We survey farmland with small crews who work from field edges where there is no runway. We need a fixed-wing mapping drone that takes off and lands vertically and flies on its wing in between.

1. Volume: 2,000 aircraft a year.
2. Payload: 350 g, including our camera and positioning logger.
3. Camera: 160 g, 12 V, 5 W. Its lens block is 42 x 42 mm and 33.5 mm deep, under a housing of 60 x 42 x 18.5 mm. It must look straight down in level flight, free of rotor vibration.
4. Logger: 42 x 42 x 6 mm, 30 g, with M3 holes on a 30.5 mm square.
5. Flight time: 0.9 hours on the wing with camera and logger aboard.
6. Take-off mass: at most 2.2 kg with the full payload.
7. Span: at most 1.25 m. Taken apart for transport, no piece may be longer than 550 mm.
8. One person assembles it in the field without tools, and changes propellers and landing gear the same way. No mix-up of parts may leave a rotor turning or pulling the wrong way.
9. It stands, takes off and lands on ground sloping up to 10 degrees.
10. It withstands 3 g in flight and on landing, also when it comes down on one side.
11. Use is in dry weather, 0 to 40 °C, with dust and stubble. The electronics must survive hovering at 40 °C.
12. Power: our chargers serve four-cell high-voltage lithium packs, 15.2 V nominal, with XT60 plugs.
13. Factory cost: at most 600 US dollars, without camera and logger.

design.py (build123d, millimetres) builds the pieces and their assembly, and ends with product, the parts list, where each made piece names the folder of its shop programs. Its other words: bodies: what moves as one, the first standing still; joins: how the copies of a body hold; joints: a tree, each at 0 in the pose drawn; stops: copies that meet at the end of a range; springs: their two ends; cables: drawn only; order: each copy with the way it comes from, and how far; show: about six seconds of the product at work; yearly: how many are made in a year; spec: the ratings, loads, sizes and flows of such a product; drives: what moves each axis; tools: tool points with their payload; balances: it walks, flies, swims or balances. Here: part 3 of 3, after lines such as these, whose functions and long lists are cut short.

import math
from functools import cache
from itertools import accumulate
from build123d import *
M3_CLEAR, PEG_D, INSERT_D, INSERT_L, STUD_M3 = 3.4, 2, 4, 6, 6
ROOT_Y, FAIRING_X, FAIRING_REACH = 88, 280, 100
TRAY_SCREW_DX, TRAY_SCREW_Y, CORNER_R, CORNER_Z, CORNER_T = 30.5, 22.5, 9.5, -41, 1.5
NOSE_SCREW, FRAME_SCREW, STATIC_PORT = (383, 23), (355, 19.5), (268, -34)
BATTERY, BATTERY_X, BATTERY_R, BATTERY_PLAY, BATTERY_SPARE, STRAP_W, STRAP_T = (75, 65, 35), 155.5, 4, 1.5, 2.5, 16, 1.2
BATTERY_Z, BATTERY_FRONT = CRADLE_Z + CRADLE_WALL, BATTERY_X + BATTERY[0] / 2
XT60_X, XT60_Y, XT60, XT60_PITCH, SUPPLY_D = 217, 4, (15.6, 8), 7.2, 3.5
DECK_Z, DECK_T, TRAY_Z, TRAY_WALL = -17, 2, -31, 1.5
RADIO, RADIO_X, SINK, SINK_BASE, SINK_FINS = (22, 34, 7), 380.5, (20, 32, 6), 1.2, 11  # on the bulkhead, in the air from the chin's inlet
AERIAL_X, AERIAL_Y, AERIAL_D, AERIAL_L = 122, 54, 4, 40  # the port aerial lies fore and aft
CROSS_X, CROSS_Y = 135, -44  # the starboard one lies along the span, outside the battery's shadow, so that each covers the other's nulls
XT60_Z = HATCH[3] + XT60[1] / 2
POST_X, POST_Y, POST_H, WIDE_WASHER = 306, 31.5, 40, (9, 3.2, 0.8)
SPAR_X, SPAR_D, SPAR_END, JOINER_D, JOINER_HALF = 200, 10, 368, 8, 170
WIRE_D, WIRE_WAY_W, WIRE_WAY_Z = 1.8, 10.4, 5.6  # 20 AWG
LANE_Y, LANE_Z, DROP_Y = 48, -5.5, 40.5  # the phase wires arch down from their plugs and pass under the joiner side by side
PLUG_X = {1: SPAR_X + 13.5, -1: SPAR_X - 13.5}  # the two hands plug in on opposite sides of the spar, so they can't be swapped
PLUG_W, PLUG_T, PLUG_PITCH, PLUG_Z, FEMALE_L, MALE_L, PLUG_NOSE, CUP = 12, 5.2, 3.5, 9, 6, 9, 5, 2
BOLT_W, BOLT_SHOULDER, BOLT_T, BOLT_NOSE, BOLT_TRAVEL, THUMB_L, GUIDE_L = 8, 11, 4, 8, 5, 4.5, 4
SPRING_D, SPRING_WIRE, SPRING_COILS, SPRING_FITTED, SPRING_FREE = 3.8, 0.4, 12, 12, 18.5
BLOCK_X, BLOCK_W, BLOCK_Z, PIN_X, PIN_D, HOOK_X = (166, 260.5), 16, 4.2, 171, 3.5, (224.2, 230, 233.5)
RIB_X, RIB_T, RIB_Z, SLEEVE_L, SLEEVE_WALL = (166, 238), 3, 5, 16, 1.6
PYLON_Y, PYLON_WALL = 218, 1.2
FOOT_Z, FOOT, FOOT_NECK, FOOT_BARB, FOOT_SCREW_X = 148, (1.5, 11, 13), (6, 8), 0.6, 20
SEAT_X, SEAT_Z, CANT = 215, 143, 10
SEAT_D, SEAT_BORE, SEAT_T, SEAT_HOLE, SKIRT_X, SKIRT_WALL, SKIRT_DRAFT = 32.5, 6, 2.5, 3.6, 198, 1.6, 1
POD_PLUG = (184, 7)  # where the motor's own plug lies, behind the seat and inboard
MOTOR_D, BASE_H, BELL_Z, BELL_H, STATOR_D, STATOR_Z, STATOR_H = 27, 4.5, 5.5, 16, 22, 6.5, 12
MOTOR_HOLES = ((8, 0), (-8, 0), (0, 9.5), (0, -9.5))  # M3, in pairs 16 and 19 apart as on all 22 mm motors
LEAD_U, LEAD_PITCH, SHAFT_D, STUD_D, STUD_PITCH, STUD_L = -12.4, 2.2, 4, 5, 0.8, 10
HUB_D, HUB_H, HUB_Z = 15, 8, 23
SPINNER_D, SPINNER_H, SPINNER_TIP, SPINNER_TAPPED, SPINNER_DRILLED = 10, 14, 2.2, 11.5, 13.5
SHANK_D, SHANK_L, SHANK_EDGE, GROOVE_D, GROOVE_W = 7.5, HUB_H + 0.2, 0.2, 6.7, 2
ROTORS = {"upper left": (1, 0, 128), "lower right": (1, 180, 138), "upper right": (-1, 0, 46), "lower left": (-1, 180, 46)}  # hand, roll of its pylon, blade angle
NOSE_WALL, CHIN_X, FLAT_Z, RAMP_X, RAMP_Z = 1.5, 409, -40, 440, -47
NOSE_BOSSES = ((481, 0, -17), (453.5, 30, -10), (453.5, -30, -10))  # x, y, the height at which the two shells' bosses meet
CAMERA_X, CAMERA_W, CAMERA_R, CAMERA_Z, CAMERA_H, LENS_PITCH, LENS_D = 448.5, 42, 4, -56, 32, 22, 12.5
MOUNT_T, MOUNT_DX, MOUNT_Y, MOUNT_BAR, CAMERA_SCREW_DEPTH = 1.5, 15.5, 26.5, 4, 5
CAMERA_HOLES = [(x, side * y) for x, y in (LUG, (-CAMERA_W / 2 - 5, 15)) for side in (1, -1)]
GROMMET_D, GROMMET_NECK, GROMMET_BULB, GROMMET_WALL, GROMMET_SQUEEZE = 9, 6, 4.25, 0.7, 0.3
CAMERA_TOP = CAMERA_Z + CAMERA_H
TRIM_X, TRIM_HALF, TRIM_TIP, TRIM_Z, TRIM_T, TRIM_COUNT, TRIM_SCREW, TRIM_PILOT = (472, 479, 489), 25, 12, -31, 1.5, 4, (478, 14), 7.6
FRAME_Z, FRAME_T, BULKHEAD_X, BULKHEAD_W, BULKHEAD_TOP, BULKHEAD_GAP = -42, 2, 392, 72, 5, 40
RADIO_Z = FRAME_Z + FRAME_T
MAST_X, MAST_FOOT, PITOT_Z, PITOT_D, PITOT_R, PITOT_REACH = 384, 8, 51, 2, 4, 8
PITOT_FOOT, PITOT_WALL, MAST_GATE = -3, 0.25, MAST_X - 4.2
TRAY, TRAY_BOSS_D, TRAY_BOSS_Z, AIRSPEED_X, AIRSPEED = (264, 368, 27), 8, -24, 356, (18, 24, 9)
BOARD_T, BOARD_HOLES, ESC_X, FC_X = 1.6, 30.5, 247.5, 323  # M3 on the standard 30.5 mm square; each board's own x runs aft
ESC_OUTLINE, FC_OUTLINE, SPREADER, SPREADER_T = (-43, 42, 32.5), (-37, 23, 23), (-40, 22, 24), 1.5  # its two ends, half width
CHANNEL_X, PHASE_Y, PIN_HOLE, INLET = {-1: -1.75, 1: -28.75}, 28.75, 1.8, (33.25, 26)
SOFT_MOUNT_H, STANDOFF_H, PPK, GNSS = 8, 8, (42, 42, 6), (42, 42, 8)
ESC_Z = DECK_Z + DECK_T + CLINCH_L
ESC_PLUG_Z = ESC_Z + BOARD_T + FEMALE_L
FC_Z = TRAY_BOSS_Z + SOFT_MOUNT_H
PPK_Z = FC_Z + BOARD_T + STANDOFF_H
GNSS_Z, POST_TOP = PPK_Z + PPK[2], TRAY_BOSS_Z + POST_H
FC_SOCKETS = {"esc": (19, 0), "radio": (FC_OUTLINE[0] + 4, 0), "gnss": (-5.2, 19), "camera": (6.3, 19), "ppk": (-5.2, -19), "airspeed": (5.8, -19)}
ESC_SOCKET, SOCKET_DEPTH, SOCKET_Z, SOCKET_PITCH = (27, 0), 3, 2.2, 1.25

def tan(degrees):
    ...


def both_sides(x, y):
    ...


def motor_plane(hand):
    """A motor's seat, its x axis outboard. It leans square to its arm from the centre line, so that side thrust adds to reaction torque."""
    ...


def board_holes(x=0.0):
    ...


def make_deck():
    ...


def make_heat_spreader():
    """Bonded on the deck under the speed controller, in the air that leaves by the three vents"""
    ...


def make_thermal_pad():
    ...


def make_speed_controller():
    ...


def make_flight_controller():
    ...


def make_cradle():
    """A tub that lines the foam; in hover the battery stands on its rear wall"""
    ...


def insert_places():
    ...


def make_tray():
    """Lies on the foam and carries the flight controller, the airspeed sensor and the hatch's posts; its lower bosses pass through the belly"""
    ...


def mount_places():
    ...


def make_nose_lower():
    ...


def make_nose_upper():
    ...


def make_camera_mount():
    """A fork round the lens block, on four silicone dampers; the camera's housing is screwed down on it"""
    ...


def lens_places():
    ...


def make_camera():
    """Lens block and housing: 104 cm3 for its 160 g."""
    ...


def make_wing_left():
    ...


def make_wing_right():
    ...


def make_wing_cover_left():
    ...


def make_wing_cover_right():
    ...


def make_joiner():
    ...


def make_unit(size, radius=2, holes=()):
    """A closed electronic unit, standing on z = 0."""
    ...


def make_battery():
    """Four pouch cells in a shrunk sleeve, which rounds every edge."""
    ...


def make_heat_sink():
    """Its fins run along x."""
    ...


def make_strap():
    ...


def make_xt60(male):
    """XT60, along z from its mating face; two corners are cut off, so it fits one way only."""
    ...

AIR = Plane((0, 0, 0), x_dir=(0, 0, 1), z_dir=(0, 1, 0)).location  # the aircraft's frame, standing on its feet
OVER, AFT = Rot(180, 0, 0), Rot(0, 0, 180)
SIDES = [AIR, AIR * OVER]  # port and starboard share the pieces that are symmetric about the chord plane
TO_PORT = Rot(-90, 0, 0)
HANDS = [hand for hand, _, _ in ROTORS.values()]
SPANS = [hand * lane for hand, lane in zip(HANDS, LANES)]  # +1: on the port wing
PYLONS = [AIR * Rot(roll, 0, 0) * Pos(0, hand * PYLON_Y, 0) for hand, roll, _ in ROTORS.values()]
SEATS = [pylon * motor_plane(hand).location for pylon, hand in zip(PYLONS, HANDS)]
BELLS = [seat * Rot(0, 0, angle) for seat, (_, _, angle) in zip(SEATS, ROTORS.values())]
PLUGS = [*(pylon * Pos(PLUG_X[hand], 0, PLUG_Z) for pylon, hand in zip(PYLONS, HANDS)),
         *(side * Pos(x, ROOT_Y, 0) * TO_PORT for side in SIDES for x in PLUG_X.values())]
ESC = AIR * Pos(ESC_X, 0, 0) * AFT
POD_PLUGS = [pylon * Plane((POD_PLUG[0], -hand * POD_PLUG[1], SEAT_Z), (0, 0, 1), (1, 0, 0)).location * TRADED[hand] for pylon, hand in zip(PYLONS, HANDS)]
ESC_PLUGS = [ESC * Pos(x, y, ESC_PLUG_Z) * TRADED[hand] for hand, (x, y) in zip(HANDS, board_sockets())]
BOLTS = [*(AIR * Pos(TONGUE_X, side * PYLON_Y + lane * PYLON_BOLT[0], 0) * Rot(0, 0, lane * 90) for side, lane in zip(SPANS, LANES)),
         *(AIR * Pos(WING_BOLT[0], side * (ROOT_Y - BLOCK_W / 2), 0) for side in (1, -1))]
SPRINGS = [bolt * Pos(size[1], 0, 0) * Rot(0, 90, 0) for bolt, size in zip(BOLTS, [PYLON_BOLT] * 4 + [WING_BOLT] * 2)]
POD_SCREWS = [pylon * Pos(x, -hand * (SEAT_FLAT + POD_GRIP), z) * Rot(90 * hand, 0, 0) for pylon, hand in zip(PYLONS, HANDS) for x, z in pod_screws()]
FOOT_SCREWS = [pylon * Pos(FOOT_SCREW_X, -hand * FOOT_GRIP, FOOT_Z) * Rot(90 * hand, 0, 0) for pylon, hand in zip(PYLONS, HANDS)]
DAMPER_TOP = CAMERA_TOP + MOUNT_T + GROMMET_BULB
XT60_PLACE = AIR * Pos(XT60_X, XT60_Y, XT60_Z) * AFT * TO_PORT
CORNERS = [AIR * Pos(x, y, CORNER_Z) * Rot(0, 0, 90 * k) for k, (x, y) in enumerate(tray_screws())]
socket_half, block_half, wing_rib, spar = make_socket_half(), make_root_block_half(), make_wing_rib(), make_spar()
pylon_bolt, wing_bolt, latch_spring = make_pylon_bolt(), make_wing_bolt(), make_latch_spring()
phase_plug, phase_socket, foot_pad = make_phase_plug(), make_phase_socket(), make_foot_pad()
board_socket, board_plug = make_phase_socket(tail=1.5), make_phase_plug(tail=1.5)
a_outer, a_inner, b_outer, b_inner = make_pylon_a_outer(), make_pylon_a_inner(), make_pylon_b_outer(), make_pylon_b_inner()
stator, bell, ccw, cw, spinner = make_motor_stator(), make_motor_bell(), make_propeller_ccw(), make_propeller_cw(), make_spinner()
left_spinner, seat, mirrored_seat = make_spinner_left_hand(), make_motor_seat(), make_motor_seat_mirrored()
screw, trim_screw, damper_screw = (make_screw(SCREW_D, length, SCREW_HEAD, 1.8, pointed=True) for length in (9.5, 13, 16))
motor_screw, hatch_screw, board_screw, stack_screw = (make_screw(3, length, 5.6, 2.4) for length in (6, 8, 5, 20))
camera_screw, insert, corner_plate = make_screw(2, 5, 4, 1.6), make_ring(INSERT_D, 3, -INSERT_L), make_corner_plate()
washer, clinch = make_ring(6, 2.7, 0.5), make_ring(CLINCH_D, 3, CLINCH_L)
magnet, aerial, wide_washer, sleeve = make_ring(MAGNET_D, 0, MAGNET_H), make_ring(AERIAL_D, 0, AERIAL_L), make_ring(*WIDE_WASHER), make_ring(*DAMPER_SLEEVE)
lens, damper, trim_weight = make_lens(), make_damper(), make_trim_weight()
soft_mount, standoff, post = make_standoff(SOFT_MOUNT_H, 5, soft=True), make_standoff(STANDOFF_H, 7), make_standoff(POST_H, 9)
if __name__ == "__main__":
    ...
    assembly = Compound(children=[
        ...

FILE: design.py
        AIR * make_tray(),  # Tray-1
        *[AIR * Pos(x, y, TRAY_BOSS_Z) * insert for x, y in insert_places()],  # Tray insert
        *[place * corner_plate for place in CORNERS],  # Corner plate
        *[place * Pos(0, 0, -CORNER_T) * OVER * screw for place in CORNERS],  # Tray screw
        *[AIR * Pos(x, y, FRAME_Z) * OVER * screw for x, y in both_sides(*FRAME_SCREW)],  # Frame screw
        AIR * make_cradle(),  # Battery cradle-1
        AIR * Pos(BATTERY_X, 0, BATTERY_Z) * make_battery(),  # Battery-1
        AIR * Pos(BATTERY_X, 0, 0) * make_strap(),  # Battery strap-1
        XT60_PLACE * make_xt60(male=False),  # Battery plug-1
        XT60_PLACE * make_xt60(male=True),  # Supply plug-1
        AIR * Pos(0, 0, DECK_Z) * make_deck(),  # Deck-1
        ESC * Pos(0, 0, DECK_Z + DECK_T) * make_heat_spreader(),  # Heat spreader-1
        *[AIR * Pos(x, y, DECK_Z + DECK_T) * clinch for x, y in board_holes(ESC_X)],  # Board standoff
        ESC * Pos(0, 0, DECK_Z + DECK_T + SPREADER_T) * make_thermal_pad(),  # Thermal pad-1
        ESC * Pos(0, 0, ESC_Z) * make_speed_controller(),  # Speed controller-1
        *[place * board_socket for place in ESC_PLUGS[:2]],  # Board socket
        *[place * board_plug for place in ESC_PLUGS[2:]],  # Board plug
        *[AIR * Pos(x, y, ESC_Z + BOARD_T) * board_screw for x, y in board_holes(ESC_X)],  # Board screw
        *[AIR * Pos(x, y, TRAY_BOSS_Z) * soft_mount for x, y in board_holes(FC_X)],  # Soft mount
        AIR * Pos(FC_X, 0, FC_Z) * AFT * make_flight_controller(),  # Flight controller-1
        *[AIR * Pos(x, y, FC_Z + BOARD_T) * standoff for x, y in board_holes(FC_X)],  # Standoff
        AIR * Pos(FC_X, 0, PPK_Z) * make_unit(PPK, holes=board_holes()),  # PPK module-1
        AIR * Pos(FC_X, 0, GNSS_Z) * make_unit(GNSS, holes=board_holes()),  # Satellite receiver-1
        *[AIR * Pos(x, y, GNSS_Z + GNSS[2]) * stack_screw for x, y in board_holes(FC_X)],  # Stack screw
        AIR * Pos(RADIO_X, 0, RADIO_Z) * make_unit(RADIO, radius=1),  # Radio-1
        AIR * Pos(RADIO_X, 0, RADIO_Z + RADIO[2]) * make_heat_sink(),  # Radio heat sink-1
        AIR * Pos(AERIAL_X, AERIAL_Y, 0) * Rot(0, 90, 0) * aerial,  # Aerial-1
        AIR * Pos(CROSS_X, CROSS_Y, 0) * Rot(90, 0, 0) * aerial,  # Aerial-2
        AIR * Pos(AIRSPEED_X, 0, TRAY_Z + TRAY_WALL) * make_unit(AIRSPEED),  # Airspeed sensor-1
        AIR * make_nose_lower(),  # Nose lower-1
        AIR * make_nose_upper(),  # Nose upper-1
        *[AIR * Pos(x, y, z - NOSE_WALL) * OVER * screw for x, y, z in NOSE_BOSSES],  # Nose screw
        *[AIR * Pos(x, y, FRAME_Z - FRAME_T) * OVER * screw for x, y in both_sides(*NOSE_SCREW)],  # Tab screw
        AIR * Pos(CAMERA_X, 0, CAMERA_Z) * make_camera(),  # Camera-1
        *[AIR * Pos(CAMERA_X + x, y, CAMERA_Z + 0.2) * lens for x, y in lens_places()],  # Lens window
        AIR * Pos(CAMERA_X, 0, CAMERA_TOP) * make_camera_mount(),  # Camera mount-1
        *[AIR * Pos(CAMERA_X + x, y, CAMERA_TOP) * OVER * camera_screw for x, y in CAMERA_HOLES],  # Camera screw
        *[AIR * Pos(x, y, CAMERA_TOP + MOUNT_T / 2) * damper for x, y in mount_places()],  # Damper
        *[AIR * Pos(x, y, CAMERA_TOP - GROMMET_BULB) * sleeve for x, y in mount_places()],  # Damper sleeve
        *[AIR * Pos(x, y, DAMPER_TOP) * washer for x, y in mount_places()],  # Damper washer
        *[AIR * Pos(x, y, DAMPER_TOP + 0.5) * damper_screw for x, y in mount_places()],  # Damper screw
        *[AIR * Pos(0, 0, TRIM_Z + k * TRIM_T) * trim_weight for k in range(TRIM_COUNT)],  # Trim weight
        *[AIR * Pos(x, y, TRIM_Z + TRIM_COUNT * TRIM_T) * trim_screw for x, y in both_sides(*TRIM_SCREW)],  # Trim screw
        AIR * Pos(SPAR_X, -JOINER_HALF, 0) * TO_PORT * make_joiner(),  # Joiner-1
        *[AIR * Pos(0, side * (ROOT_Y - BLOCK_W / 2), 0) * turn * block_half for side in (1, -1) for turn in (Pos(), OVER)],  # Root block half
        *[place * wing_bolt for place in BOLTS[4:]],  # Wing bolt
        AIR * make_wing_left(),  # Wing left-1
        AIR * make_wing_right(),  # Wing right-1
        AIR * make_wing_cover_left(),  # Wing cover left-1
        AIR * make_wing_cover_right(),  # Wing cover right-1
        *[side * Pos(0, ROOT_Y, 0) * wing_rib for side in SIDES],  # Wing rib
        *[side * Pos(SPAR_X, ROOT_Y + RIB_T, 0) * TO_PORT * spar for side in SIDES],  # Spar
        *[AIR * Pos(0, side * PYLON_Y, 0) * turn * socket_half for side in (1, -1) for turn in (Pos(), OVER)],  # Socket half
        *[place * pylon_bolt for place in BOLTS[:4]],  # Pylon bolt
        *[place * latch_spring for place in SPRINGS],  # Latch spring
        *[place * phase_socket for place in PLUGS + POD_PLUGS + ESC_PLUGS[2:]],  # Phase socket
        *[place * phase_plug for place in PLUGS + POD_PLUGS + ESC_PLUGS[:2]],  # Phase plug
        *[place * a_outer for place in PYLONS[:2]],  # Pylon A outer
        *[place * a_inner for place in PYLONS[:2]],  # Pylon A inner
        *[place * b_outer for place in PYLONS[2:]],  # Pylon B outer
        *[place * b_inner for place in PYLONS[2:]],  # Pylon B inner
        *[place * screw for place in POD_SCREWS],  # Pod screw
        *[place * screw for place in FOOT_SCREWS],  # Foot screw
        *[place * Pos(0, 0, FOOT_Z) * foot_pad for place in PYLONS],  # Foot pad
        *[place * seat for place in PYLONS[:2]],  # Motor seat
        *[place * mirrored_seat for place in PYLONS[2:]],  # Motor seat mirrored
        *[place * Pos(u, v, -SEAT_T) * OVER * motor_screw for place in SEATS for u, v in MOTOR_HOLES],  # Motor screw
        *[place * stator for place in SEATS[:2]],  # Motor stator CCW
        *[place * stator for place in SEATS[2:]],  # Motor stator CW
        *[place * bell for place in BELLS[:2]],  # Motor bell CCW
        *[place * bell for place in BELLS[2:]],  # Motor bell CW
        *[place * Pos(0, 0, HUB_Z + SHANK_L - HUB_H) * ccw for place in BELLS[:2]],  # Propeller CCW
        *[place * Pos(0, 0, HUB_Z + SHANK_L - HUB_H) * cw for place in BELLS[2:]],  # Propeller CW
        *[place * Pos(0, 0, HUB_Z + SHANK_L) * spinner for place in BELLS[:2]],  # Spinner
        *[place * Pos(0, 0, HUB_Z + SHANK_L) * left_spinner for place in BELLS[2:]],  # Spinner left-hand
    ])


# ================================================================ Product
def at(place, point=(0, 0, 0)):
    return [round(v, 3) for v in (place * Pos(*point)).position]


def along(place, way=(0, 0, 1)):
    return [round(b - a, 5) for a, b in zip(place.position, (place * Pos(*way)).position)]


def copies(name, numbers):
    return [f"{name}-{n}" for n in numbers]


def made(name, material, finish, **more):
    return {name: {"folder": name.lower().replace(" ", "_").replace("-", "_"), "material": material, "finish": finish, **more}}


def bought(name, what, finish, material, grams, **more):
    return {name: {"bought": what, "finish": finish, "material": material, "grams": grams, **more}}


def thread(male, d, pitch, start, end, **more):
    return {"male": male, "d": d, "pitch": pitch, "from": list(start), "to": list(end), **more}


def standoff_threads(height, tapped):
    return [thread(True, 3, 0.5, (0, 0, 0), (0, 0, -STUD_M3)), thread(False, 3, 0.5, (0, 0, height), (0, 0, height - tapped))]


def motor(turn, left):
    """The two parts of one motor; its stud's thread is handed so that the propeller's drag tightens it."""
    what = f"brushless outrunner motor 2212, 980 KV, 15.2 V, 20 A, {'left' if left else 'right'}-hand M5 stud"
    return {**bought(f"Motor stator {turn}", what, "aluminium", "aluminium", 31, threads=[thread(False, 3, 0.5, (u, v, 0), (u, v, BASE_H)) for u, v in MOTOR_HOLES]),
            **bought(f"Motor bell {turn}", what, "aluminium", "steel", 19, threads=[thread(True, STUD_D, STUD_PITCH, (0, 0, HUB_Z + STUD_L), (0, 0, HUB_Z), left=left)])}


def cable(d, finish, corners, place=AIR):
    """A lead along straight runs, each corner rounded to four diameters where there is room."""
    corners = [Vector(p) for p in corners]
    ways = [(b - a).normalized() for a, b in zip(corners, corners[1:])]
    rooms = [(b - a).length * (1 if k in (0, len(ways) - 1) else 0.48) for k, (a, b) in enumerate(zip(corners, corners[1:]))]
    points = [(corners[0], ways[0])]
    for k, corner in enumerate(corners[1:-1]):
        back = min(max(4 * d * tan(ways[k].get_angle(ways[k + 1]) / 2), 2 * d), rooms[k], rooms[k + 1])
        points += [(corner - ways[k] * back, ways[k]), (corner + ways[k + 1] * back, ways[k + 1])]
    points.append((corners[-1], ways[-1]))
    points = [b for a, b in zip([None, *points], points) if a is None or (b[0] - a[0]).length > 0.05]
    return {"d": d, "finish": finish, "through": [["frame", at(place, p), along(place, way)] for p, way in points]}

def phase_leads(pylon, hand, side):
    """Three wires to one motor, each in four lengths: controller's plug to root plug, through the wing, up the strut with slack to draw the motor's plug out, and the motor's own lead."""
    x, seat, dip = PLUG_X[hand], motor_plane(hand), WIRE_D / 2 + 0.1 - WIRE_WAY_Z
    cups, (pod_x, pod_y) = ESC_PLUG_Z + MALE_L + CUP, POD_PLUG
    for k, colour in zip((-1, 0, 1), ("black rubber", "red rubber", "yellow rubber")):
        pin, pad, step, pod_z = x + k * PLUG_PITCH, ESC_X - CHANNEL_X[hand] + k * PLUG_PITCH, k * LEAD_PITCH, SEAT_Z - k * PLUG_PITCH
        lane, rise, bight = side * (LANE_Y + step + (hand > 0) * 3 * LEAD_PITCH), 186 + step, 163 + step
        start, drop = seat.from_local_coords((LEAD_U, -hand * step, 0)), side * DROP_Y
        yield cable(WIRE_D, colour, [(pad, side * PHASE_Y, cups), (pad, side * PHASE_Y, cups + 6), (pad, drop, cups + 6), (pad, drop, LANE_Z), (pad - 12, lane, LANE_Z),
                                     (pin, lane, LANE_Z), (pin, side * (ROOT_Y - BLOCK_W), 0), (pin, side * (ROOT_Y - FEMALE_L - CUP), 0)])
        yield cable(WIRE_D, colour, [(pin, hand * (ROOT_Y + MALE_L + CUP - PYLON_Y), 0), (pin, -hand * 60, 0), (pin, -hand * 30, dip), (pin, 0, dip),
                                     (pin, 0, PLUG_Z - FEMALE_L - CUP)], pylon)
        yield cable(WIRE_D, colour, [(pin, 0, PLUG_Z + MALE_L + CUP), (pin, 0, PLUG_Z + MALE_L + CUP + 1.5), (rise, 0, 75), (rise, 0, 100 + step / 2), (bight, 0, 124 + step / 2),
                                     (bight, -hand * pod_y, pod_z), (pod_x - FEMALE_L - CUP, -hand * pod_y, pod_z)], pylon)
        yield cable(WIRE_D, colour, [(pod_x + MALE_L + CUP, -hand * pod_y, pod_z), (SKIRT_X + 1, -hand * pod_y, pod_z), start - Vector(7, 0, 0), start], pylon)


def mouth(name):
    """Where a lead enters its socket on the flight controller."""
    x, y = FC_SOCKETS[name]
    out = lambda v: v + math.copysign(SOCKET_DEPTH, v) * (abs(v) > BOARD_HOLES / 2)
    return FC_X - out(x), -out(y), FC_Z + BOARD_T + SOCKET_Z


def other_leads():
    low, esc = FC_Z + BOARD_T + SOCKET_Z, ESC_Z + BOARD_T + SOCKET_Z
    radio = RADIO_Z + RADIO[2] / 2
    ppk, gnss, front, sensor = PPK_Z + PPK[2] / 2, GNSS_Z + GNSS[2] / 2, FC_X + PPK[0] / 2, TRAY_Z + TRAY_WALL + AIRSPEED[2] / 2
    for way, colour in ((-1, "red rubber"), (1, "black rubber")):
        x, pad, y, z = XT60_X + way * XT60_PITCH / 2, ESC_X - INLET[0] + way * XT60_PITCH / 2, 30 + 2.5 * way, XT60_Z + 2 * way - 2
        yield cable(SUPPLY_D, colour, [(BATTERY_FRONT + SUPPLY_D / 2, -28, z), (BATTERY_FRONT + SUPPLY_D / 2, y, z + 1), (x, y, XT60_Z), (x, XT60_Y + 11, XT60_Z)])
        yield cable(SUPPLY_D, colour, [(x, XT60_Y - 19, XT60_Z), (x, -29 + 2.5 * way, XT60_Z), (241 - 0.5 * way, -26 + 2.5 * way, XT60_Z), (264 - 3 * way, -6, 9),
                                       (252 - 3 * way, 16 - 3 * way, 3), (pad + 10, -3 * way, -0.5), (pad, -INLET[1], -0.5), (pad, -INLET[1], ESC_Z + BOARD_T)])
    for k, colour in enumerate(("red", "black", "white", "white", "white", "white", "yellow", "green")):
        y, start, end = (k - 3.5) * SOCKET_PITCH, ESC_X - ESC_SOCKET[0] + SOCKET_DEPTH, mouth("esc")[0]
        yield cable(1, f"{colour} rubber", [(start, y, esc), (start + 6, y, esc), (start + 20, y, 0), (end - 17, y, 0), (end - 5, y, low), (end, y, low)])
    x, y, _ = mouth("radio")
    yield cable(1.6, "black rubber", [(x, y, low), (x + 8, y, low), (RADIO_X - 6, 24, -20), (RADIO_X - 6, 24, radio), (RADIO_X - 6, RADIO[1] / 2, radio)])
    x, y, _ = mouth("gnss")
    yield cable(2, "black rubber", [(x, y, low), (x, -31, low), (x, -31, gnss), (x, -GNSS[1] / 2, gnss)])
    x, y, _ = mouth("ppk")
    yield cable(1.6, "black rubber", [(x, y, low), (x, 30, low), (x + 10, 30, ppk), (x + 10, PPK[1] / 2, ppk)])
    yield cable(1.2, "grey rubber", [(front, 4, gnss), (front + 6, 4, gnss), (front + 6, -8, ppk), (front, -8, ppk)])
    x, y, _ = mouth("camera")
    yield cable(2, "black rubber", [(x, y, low), (x, -31, low), (332, -31, -23), (352, -29, -22), (372, -15, -16), (394, -15, -16), (408, -15, -31), (412, 14, -31), (CAMERA_X - CAMERA_W / 2, 14, -31)])
    x, y, _ = mouth("airspeed")
    yield cable(2, "black rubber", [(x, y, low), (x, 31, low), (332, 31, sensor), (AIRSPEED_X, 29, sensor), (AIRSPEED_X, AIRSPEED[1] / 2, sensor)])
    yield cable(3, "clear", [(MAST_X, 0, PITOT_FOOT + 4), (MAST_X, 0, sensor), (AIRSPEED_X + AIRSPEED[0] / 2, 0, sensor)])
    to_port = [(176, AERIAL_Y, -8), (168, AERIAL_Y, 0), (AERIAL_X + AERIAL_L, AERIAL_Y, 0)]
    to_starboard = [(180, -41, -5), (146, -38, -4), (CROSS_X, -37.5, 0), (CROSS_X, CROSS_Y, 0)]
    for side, end in ((1, to_port), (-1, to_starboard)):
        yield cable(1.2, "grey rubber", [(RADIO_X - 2, side * RADIO[1] / 2, radio), (RADIO_X - 2, side * 26, radio), (RADIO_X - 2, side * 26, -14), (364, side * 28, -14), (346, side * 41, -14),
                                         (220, side * 41, -12), (205, side * 42, -8), *end])


def put(names, way=None, travel=30, **more):
    step = {"put": [names] if isinstance(names, str) else list(names), **more}
    return {**step, "from": list(way), "travel": travel} if way else step


def group(name, *steps):
    return {"group": name, "steps": list(steps)}


UP, DOWN, AHEAD = (along(AIR, way) for way in ((0, 0, 1), (0, 0, -1), (1, 0, 0)))  # as it lies on the bench
BOLT_NAMES = [*copies("Pylon bolt", range(1, 5)), *copies("Wing bolt", (1, 2))]
BOLT_JOINTS = [*(f"{name} pylon latch" for name in ROTORS), "left wing latch", "right wing latch"]
BOLT_SEATS = [*(f"Socket half-{1 if side > 0 else 3}" for side in SPANS), "Root block half-1", "Root block half-3"]
SHELLS = [(f"Pylon {letter} outer-{n}", f"Pylon {letter} inner-{n}") for letter in "AB" for n in (1, 2)]
PROPELLERS, STATORS, ROTOR_BELLS = ([*copies(f"{name} CCW", (1, 2)), *copies(f"{name} CW", (1, 2))] for name in ("Propeller", "Motor stator", "Motor bell"))
SPINNERS = [*copies("Spinner", (1, 2)), *copies("Spinner left-hand", (1, 2))]
MOTOR_SEATS = [*copies("Motor seat", (1, 2)), *copies("Motor seat mirrored", (1, 2))]
BOLT_REACH = [*(pair[hand < 0] for pair, hand in zip(SHELLS, HANDS)), *BOLT_SEATS[4:]]  # a pylon's bolt comes to rest on the tongue
PYLON_SOCKETS = ["Socket half-1", "Socket half-4", "Socket half-3", "Socket half-2"]
WINGS = [("left", 1, (1, 4)), ("right", -1, (3, 2))]  # its side, and its upper and lower pylon


def latch_group(n):
    return group(f"latch {n}", put(BOLT_NAMES[n - 1]), put(f"Latch spring-{n}", along(SPRINGS[n - 1]), 8))


def drawn_back(n):
    return {BOLT_NAMES[n - 1]: along(BOLTS[n - 1], (BOLT_TRAVEL, 0, 0))}


def pylon_steps(n):
    inboard, axis = along(PYLONS[n - 1], (0, -HANDS[n - 1], 0)), along(SEATS[n - 1])
    yield group(f"motor {n}", put(MOTOR_SEATS[n - 1]), put([STATORS[n - 1], ROTOR_BELLS[n - 1]], axis, 10),
                put(copies("Motor screw", range(4 * n - 3, 4 * n + 1)), path=[[-7 * v for v in axis], [-20 * v for v in AHEAD]]))
    rear, front = [f"Phase socket-{n + 8}", f"Phase plug-{n + 8}"][::HANDS[n - 1]]
    yield group(f"motor plugs {n}", put(rear), put(front, AHEAD, 10))
    yield group(f"pylon {n}", put(SHELLS[n - 1][0]), put(f"Phase plug-{n}", inboard, 15), put(SHELLS[n - 1][1], inboard, 40), put(f"Foot pad-{n}", [-v for v in AHEAD], 10),
                put(f"@motor plugs {n}", AHEAD, 50), put(f"@motor {n}", AHEAD, 25), put([f"Pod screw-{2 * n - 1}", f"Pod screw-{2 * n}", f"Foot screw-{n}"], inboard, 35))
    yield put(f"@pylon {n}", along(PYLONS[n - 1]), 30, aside=drawn_back(n))
    yield group(f"propeller {n}", put(SPINNERS[n - 1]), put(PROPELLERS[n - 1], [-v for v in axis], 12))  # moulded round it
    yield put(f"@propeller {n}", axis, 15)


def wing_steps(k, name, side, pylons):
    out = along(AIR, (0, side, 0))
    yield from map(latch_group, pylons)
    yield group(f"{name} spar", put(f"Wing rib-{k}"), put(copies("Phase plug", (2 * k + 3, 2 * k + 4)), [-v for v in out], 25), put(f"Spar-{k}", out, 20),
                put(f"Socket half-{2 * k}", DOWN, 15), put([f"@latch {pylons[0]}"], UP, 15), put([f"@latch {pylons[1]}"], UP, 15), put(f"Socket half-{2 * k - 1}", UP, 20),
                put(f"Phase socket-{pylons[0]}", UP, 15), put(f"Phase socket-{pylons[1]}", DOWN, 15))
    yield group(f"{name} wing", put(f"Wing {name}-1"), put(f"@{name} spar", UP, 30), put(f"Wing cover {name}-1", UP, 25))
    yield put(f"@{name} wing", out, JOINER_HALF - ROOT_Y + 25, aside=drawn_back(4 + k))


FOUR = range(1, 5)
FOAM, NYLON, GREY, BLACK = "#b9babb plastic", "PA6-GF30", "#55585f plastic", "#1b1b1c plastic"
CAMERA = "multispectral camera, four 1.3 MP bands and 8 MP colour, 12 V 5 W"
TORQUE_PER_AMP = 0.0097

product = {
    "name": "M1 tailsitter mapping drone",
    "yearly": 2000,
    "pieces": {
        **made("Belly shell", "foam", FOAM), **made("Back shell", "foam", FOAM),
        **made("Battery hatch", "foam", FOAM), **made("Service hatch", "foam", FOAM),
        **made("Wing left", "foam", FOAM), **made("Wing right", "foam", FOAM),
        **made("Wing cover left", "foam", FOAM), **made("Wing cover right", "foam", FOAM),
        **made("Nose lower", "PC-ABS", BLACK), **made("Nose upper", "PC-ABS", BLACK), **made("Bulkhead", NYLON, BLACK),
        **made("Battery cradle", "PC-ABS", BLACK), **made("Tray", "PC-ABS", BLACK), **made("Corner plate", "PC-ABS", BLACK),
        **made("Pitot mast", "ASA", "#9a9ca0 plastic"), **made("Pitot tube", "stainless steel 304", "stainless steel"),
        **made("Trim weight", "stainless steel 304", "stainless steel"),
        **made("Deck", "plywood", "plywood"), **made("Heat spreader", "aluminium 5052-H32", "aluminium"), **made("Camera mount", "aluminium 5052-H32", "aluminium"),
        **made("Speed controller", "FR4", "green plastic"), **made("Flight controller", "FR4", "green plastic"),
        **made("Root block half", NYLON, BLACK), **made("Wing rib", NYLON, BLACK), **made("Socket half", NYLON, BLACK),
        **made("Pylon bolt", "acetal (POM)", BLACK), **made("Wing bolt", "acetal (POM)", BLACK), **made("Latch spring", "stainless steel 304", "stainless steel"),
        **made("Pylon A outer", NYLON, GREY), **made("Pylon A inner", NYLON, GREY), **made("Pylon B outer", NYLON, GREY), **made("Pylon B inner", NYLON, GREY),
        **made("Foot pad", "TPU", "black rubber"), **made("Motor seat", NYLON, GREY), **made("Motor seat mirrored", NYLON, GREY),
        **made("Propeller CCW", NYLON, "#2b2b2d plastic"), **made("Propeller CW", NYLON, "#2b2b2d plastic"),
        **made("Spinner", "aluminium 6061-T6", "aluminium", threads=[thread(False, STUD_D, STUD_PITCH, (0, 0, -SHANK_L), (0, 0, SPINNER_TAPPED - SHANK_L))]),
        **made("Spinner left-hand", "aluminium 6061-T6", "aluminium", threads=[thread(False, STUD_D, STUD_PITCH, (0, 0, -SHANK_L), (0, 0, SPINNER_TAPPED - SHANK_L), left=True)]),
        **motor("CCW", False), **motor("CW", True),
        **bought("Spar", "carbon fibre tube 10 x 8 x 277", BLACK, "carbon fibre", 11.5),
        **bought("Joiner", "carbon fibre tube 8 x 6 x 340, ground to 7.9", BLACK, "carbon fibre", 11.5),
        **bought("Phase plug", "MR30 male connector, 3 poles, 15 A, 30 A peak", "yellow plastic", "PA6", 1),
        **bought("Phase socket", "MR30 female connector, 3 poles, 15 A, 30 A peak", "yellow plastic", "PA6", 1),
        **bought("Board socket", "MR30PB female board connector, upright, 3 poles, 15 A, 30 A peak", "yellow plastic", "PA6", 1),
        **bought("Board plug", "MR30PB male board connector, upright, 3 poles, 15 A, 30 A peak", "yellow plastic", "PA6", 1),
        **bought("Supply plug", "XT60 male connector, 60 A", "yellow plastic", "PA6", 3.5),
        **bought("Battery plug", "XT60 female connector, 60 A", "yellow plastic", "PA6", 3.5),
        **bought("Battery", "lithium polymer battery pack 15.2 V 5500 mAh, 4S HV, with balance lead", BLACK, "lithium polymer", 420),
        **bought("Battery strap", "hook and loop strap 16 x 250", "black fabric", "fabric", 3),
        **bought("Camera", CAMERA, BLACK, "aluminium", 160,
                 threads=[thread(False, 2, 0.4, (x, y, CAMERA_H + MOUNT_T), (x, y, CAMERA_H + MOUNT_T + CAMERA_SCREW_DEPTH)) for x, y in CAMERA_HOLES]),
        **bought("Lens window", "coated glass window 12.4 x 1.3", "#8c9094 paint", "glass", 0.4),  # the grey is its filter coating
        **bought("Damper", "hollow twin-ball silicone damper 9 x 10.6, 30 Shore A", "blue rubber", "silicone", 0.25),
        **bought("Damper sleeve", "brass sleeve 3 x 2.4 x 10", "brass", "brass", 0.22),
        **bought("PPK module", "PPK satellite logger module, 5 V 1 W", "#3a3f46 paint", "aluminium", 30),
        **bought("Satellite receiver", "GNSS receiver with patch antenna and compass, 5 V 0.4 W", BLACK, "ABS", 22),
        **bought("Radio", "2.4 GHz control and telemetry radio, 5 V 2 W", "#3a3f46 paint", "aluminium", 12),
        **bought("Radio heat sink", "finned heat sink 20 x 32 x 6, with thermal tape", "#1b1b1c paint", "aluminium", 4.4),
        **bought("Light pipe", "round light pipe 4 x 35", "clear", "acrylic", 0.5),
        **bought("Aerial", "2.4 GHz sleeve dipole aerial", BLACK, "ABS", 1.5),
        **bought("Airspeed sensor", "differential pressure sensor module, 5 V 0.02 W", BLACK, "ABS", 4),
        **bought("Thermal pad", "soft thermal gap pad 62 x 48 x 2, die cut", "#7f9fc0 rubber", "silicone", 8.5),
        **bought("Soft mount", "rubber vibration standoff M3 x 8 + 6", "black rubber", "rubber", 0.9, threads=standoff_threads(SOFT_MOUNT_H, 5)),
        **bought("Standoff", "male-female hexagon standoff M3 x 8 + 6, nylon", BLACK, "PA6", 0.25, threads=standoff_threads(STANDOFF_H, 7)),
        **bought("Hatch post", "male-female hexagon standoff M3 x 40 + 6, nylon", BLACK, "PA6", 1.2, threads=standoff_threads(POST_H, 9)),
        **bought("Hatch washer", "large washer ISO7093 M3, 9 x 0.8, stainless", "stainless steel", "stainless steel 304", 0.35),
        **{name: {"bought": "TAPPING 2.2x9.5", "finish": "blackened steel"} for name in ("Tray screw", "Frame screw", "Tab screw", "Nose screw", "Pod screw", "Foot screw")},
        "Trim screw": {"bought": "TAPPING 2.2x13", "finish": "blackened steel"},
        "Damper screw": {"bought": "TAPPING 2.2x16", "finish": "blackened steel"}, "Damper washer": {"bought": "ISO7089 M2.5"},
        # Motor, camera and board screws get thread locker; the screws near the compass are stainless and run in nylon, which grips them
        "Motor screw": {"bought": "ISO7045 M3x6"}, "Camera screw": {"bought": "ISO7045 M2x5"}, "Board screw": {"bought": "ISO7045 M3x5"},
        "Stack screw": {"bought": "ISO7045 M3x20", "finish": "stainless steel"}, "Hatch screw": {"bought": "ISO7045 M3x8", "finish": "stainless steel"},
        "Board standoff": {"bought": "STANDOFF M3x3"}, "Tray insert": {"bought": "INSERT M3x6"}, "Magnet": {"bought": "MAGNET 6x3"},
    },
    "bodies": {
        "frame": ["Belly shell-1"],  # with the hatches, wings and pylons, which come off on the ground
        **{f"{name} rotor": [ROTOR_BELLS[n - 1], PROPELLERS[n - 1], SPINNERS[n - 1]] for n, name in enumerate(ROTORS, 1)},
        **{joint: [bolt] for joint, bolt in zip(BOLT_JOINTS, BOLT_NAMES)},
    },
    "joins": [
        *([name, "Belly shell-1", "glue"] for name in ("Back shell-1", "Deck-1", "Battery cradle-1", "Bulkhead-1", "Aerial-1", "Aerial-2", "Root block half-2", "Root block half-4")),
        *([name, "Back shell-1", "glue"] for name in ("Pitot mast-1", "Root block half-1", "Root block half-3", *copies("Magnet", FOUR))),
        ["Radio-1", "Bulkhead-1", "glue"], ["Radio heat sink-1", "Radio-1", "glue"], ["Airspeed sensor-1", "Tray-1", "glue"],  # double-sided tape, which lets them be changed
        *([f"Magnet-{n + 4}", "Battery hatch-1", "glue"] for n in FOUR),
        *([f"Magnet-{n + 4}", f"Magnet-{n}", "magnet"] for n in FOUR),
        ["Heat spreader-1", "Deck-1", "glue"], *([f"Board standoff-{n}", "Heat spreader-1", "press"] for n in FOUR),
        *([f"Board {kind}-{n}", "Speed controller-1", "solder"] for kind in ("socket", "plug") for n in (1, 2)),
        *([name, "Tray-1", "press"] for name in copies("Tray insert", range(1, 7))),  # knurled and set hot
        *([name, "Camera-1", "glue"] for name in copies("Lens window", range(1, 6))),  # the camera is sold with its windows fitted
        ["Pitot mast-1", "Pitot tube-1", "overmould"], ["Light pipe-1", "Service hatch-1", "glue"],
        ["Battery plug-1", "Supply plug-1", "press"],  # its sprung pins grip, and a hand pulls it out
        *([f"Phase plug-{n + 8}", f"Phase socket-{n + 8}", "press"] for n in FOUR), *([f"Phase {lead}-{n + 12}", f"Board {board}-{n}", "press"] for lead, board in (("plug", "socket"), ("socket", "plug")) for n in (1, 2)),  # and so do theirs
        ["Supply plug-1", "Back shell-1", "clamp"],  # only stowed: it hangs on a free pigtail, and is lifted out to be parted with two hands
        ["Battery strap-1", "Battery-1", "tie"], ["Battery strap-1", "Battery cradle-1", "tie"],  # drawn tight and closed by hook and loop
        *(join for k, (name, _, _) in enumerate(WINGS, 1) for join in (
            [f"Root block half-{2 * k - 1}", f"Root block half-{2 * k}", "glue"], ["Joiner-1", f"Root block half-{2 * k}", "glue"],
            *([f"Phase plug-{2 * k + n}", f"Wing rib-{k}", "glue"] for n in (3, 4)),
            [f"Spar-{k}", f"Wing rib-{k}", "glue"], [f"Spar-{k}", f"Socket half-{2 * k}", "glue"], [f"Socket half-{2 * k - 1}", f"Socket half-{2 * k}", "glue"],
            *([part, f"Wing {name}-1", "glue"] for part in (f"Spar-{k}", f"Wing rib-{k}", f"Socket half-{2 * k}", f"Wing cover {name}-1")))),
        *([f"Phase socket-{n}", PYLON_SOCKETS[n - 1], "glue"] for n in FOUR),
        *([f"Foot pad-{n}", SHELLS[n - 1][0], "snap"] for n in FOUR),
        *([*pair, "overmould"] for pair in zip(PROPELLERS, SPINNERS)),
        *([*pair, "weld"] for pair in SHELLS),
    ],
    "joints": [
        *({"name": f"{name} rotor", "type": "hinge", "on": "frame", "moves": f"{name} rotor", "at": at(seat, (0, 0, STATOR_Z + STATOR_H / 2)), "axis": along(seat)}
          for name, seat in zip(ROTORS, SEATS)),
        *({"name": joint, "type": "slide", "on": "frame", "moves": joint, "at": at(bolt, (BOLT_NOSE, 0, 0)), "axis": along(bolt, (1, 0, 0)), "range": [0, BOLT_TRAVEL]}
          for joint, bolt in zip(BOLT_JOINTS, BOLTS)),
    ],
    "stops": [{"joint": joint, "at": end, "between": [bolt, piece]}
              for joint, bolt, *pieces in zip(BOLT_JOINTS, BOLT_NAMES, BOLT_REACH, BOLT_SEATS) for end, piece in zip((0, BOLT_TRAVEL), pieces)],
    "springs": [{"copy": f"Latch spring-{n}", "from": [joint, at(spring)], "to": ["frame", at(spring, (0, 0, SPRING_FITTED))]}
                for n, (joint, spring) in enumerate(zip(BOLT_JOINTS, SPRINGS), 1)],
    # Direct drive: 13 A continuous. Each bridge's own shunt and comparator cut its pulses at 25 A, which holds the motor to 20 A and 10,000 rpm on any pack
    "drives": [{"joint": f"{name} rotor", "by": [STATORS[n - 1], ROTOR_BELLS[n - 1]], "rated": round(13 * TORQUE_PER_AMP, 3), "peak": round(20 * TORQUE_PER_AMP, 3),
                "speed": 10000 * 6, "brake": False} for n, name in enumerate(ROTORS, 1)],
    "tools": [{"on": "Camera-1", "at": at(AIR, (CAMERA_X, 0, CAMERA_Z)), "payload_kg": 0.35}],
    "balances": True,
    # Supply rails
    #   VBAT  15.2 V (17.4 V full), 22 A in hover, held to 60 A by the flight controller: battery, XT60, 14 AWG pigtail, two 30 A fuses side by side, shunt, four bridges
    #   FEED  VBAT through a 2 A fuse and the ribbon to the flight controller, 0.6 A
    #   12 V  1 A from the flight controller's first converter: the camera
    #   5 V   2 A from its second converter: radio, satellite receiver, PPK module and airspeed sensor
    #   LOGIC 5 V or USB, each through its own diode, to the 3.3 V regulator: on the bench USB feeds the processor and its sensors alone, 0.15 A
    # Neither pack nor boards have a low-voltage cut-out, which would drop the aircraft: the controllers run down to 7 V. The flight controller reads volts
    # and amps, lands it on a low pack and sounds its buzzer until the pack is unplugged. The charger balances the cells; the balance lead is left off
    # Each motor: its own bridge on the speed controller, three 20 AWG wires, MR30 on the board, at the wing root, at the pylon and in the pod
    # It has no brake or encoder, and is commutated by back-EMF
    # Throttles, current and telemetry: 8-way ribbon between the two boards. Telemetry, radio, satellite receiver (with compass) and PPK module have a serial port each
    # Camera: 12 V, trigger and exposure signal in one lead; the exposure goes on to the PPK module, which shares the receiver's antenna by coax
    # Airspeed: I2C lead, and a hose pushed on the pitot tube; the sensor's other port is open to the bay and its static hole
    # The small latching plugs on the signal leads are left off
    # It starts disarmed, and buzzer and lamp tell its state. The motors stop by disarming; the XT60 under the battery hatch isolates everything
    "cables": [*(lead for arm in zip(PYLONS, HANDS, SPANS) for lead in phase_leads(*arm)), *other_leads()],
    "order": [
        put("Belly shell-1"),
        put("Bulkhead-1", UP, 50),
        group("tray", put("Tray-1"), put(copies("Tray insert", range(1, 7)), UP, 10), put("Airspeed sensor-1", UP, 15)),
        put("@tray", UP, 50), put(copies("Corner plate", FOUR), DOWN, 20), put([*copies("Tray screw", FOUR), *copies("Frame screw", (1, 2))], DOWN, 30),
        group("deck", put("Heat spreader-1"), put(copies("Board standoff", FOUR), DOWN, 10), put("Deck-1", DOWN, 10), put("Thermal pad-1", UP, 10)),
        put("@deck", UP, 30), put("Battery cradle-1", UP, 40),
        put(["Root block half-2", "Root block half-4", "Aerial-1", "Aerial-2"], UP, 20),
        put(["Joiner-1", *copies("Phase socket", range(5, 9))], UP, 20),
        latch_group(5), put("@latch 5", UP, 20), latch_group(6), put("@latch 6", UP, 20),
        put(["Root block half-1", "Root block half-3"], UP, 20),
        group("pitot", put("Pitot tube-1"), put("Pitot mast-1", UP, 60)),  # the mast is moulded round the tube
        group("back", put("Back shell-1"), put(copies("Magnet", FOUR), UP, 25), put("@pitot", UP, 35)),
        put("@back", UP, 45),
        # The boards go in, and come out, through the hatches, with nothing to solder in the hull; the radio goes through the bulkhead
        group("controller", put("Speed controller-1"), put([*copies("Board socket", (1, 2)), *copies("Board plug", (1, 2))], UP, 10)),
        put("@controller", path=[along(AIR, (0, 0, 2)), along(AIR, (25, 0, 0)), along(AIR, (0, 0, 50))]), put(copies("Board screw", FOUR), UP, 50),
        put([*copies("Phase plug", (13, 14)), *copies("Phase socket", (13, 14))], UP, 40),
        group("radio", put("Radio-1"), put("Radio heat sink-1", UP, 10)), put("@radio", path=[along(AIR, (0, 0, 10)), along(AIR, (50, 0, 0))]),
        put([*copies("Soft mount", FOUR), *copies("Hatch post", (1, 2))], UP, 60), put("Flight controller-1", UP, 50),
        put(copies("Standoff", FOUR), UP, 50), put("PPK module-1", UP, 40), put("Satellite receiver-1", UP, 35), put(copies("Stack screw", FOUR), UP, 40),
        group("camera", put("Camera-1"), put(copies("Lens window", range(1, 6)), DOWN, 5), put("Camera mount-1", DOWN, 40),
              put(copies("Camera screw", FOUR), DOWN, 40), put(copies("Damper", FOUR), UP, 10), put(copies("Damper sleeve", FOUR), UP, 10)),
        group("nose", put("Nose lower-1"), *(put(name, UP, 25) for name in copies("Trim weight", range(1, TRIM_COUNT + 1))), put(copies("Trim screw", (1, 2)), UP, 25),
              put("@camera", UP, 50), put(copies("Damper washer", FOUR), UP, 20), put(copies("Damper screw", FOUR), UP, 30),
              put("Nose upper-1", UP, 30), put(copies("Nose screw", (1, 2, 3)), DOWN, 45)),
        put("@nose", AHEAD, 45), put(copies("Tab screw", (1, 2)), DOWN, 25),
        *(step for k, wing in enumerate(WINGS, 1) for step in wing_steps(k, *wing)),
        *(step for n in FOUR for step in pylon_steps(n)),
        group("service", put("Service hatch-1"), put("Light pipe-1", UP, 40)), put("@service", UP, 40), put(copies("Hatch washer", (1, 2)), UP, 15), put(copies("Hatch screw", (1, 2)), UP, 20),
        put("Battery-1", UP, 60), put("Battery strap-1", in_place="wound"),
        group("supply", put("Supply plug-1"), put("Battery plug-1", along(AIR, (0, 1, 0)), 10)), put("@supply", UP, 30),
        group("hatch", put("Battery hatch-1"), put(copies("Magnet", range(5, 9)), DOWN, 10)),
        put("@hatch", UP, 25),
    ],
    "show": [{"move": {f"{name} rotor": hand * 360 * n for name, hand, n in zip(ROTORS, HANDS, turns)}, "seconds": 1.5, "steady": True}
             for turns in ((1, 1, 1, 1), (4, 4, 4, 4), (8, 8, 6, 6), (12, 10, 10, 8))],
    "spec": {"size": [1100, None, 499], "grams": 1800, "volts": 15.2, "watts": 84, "run_hours": 0.9},
}
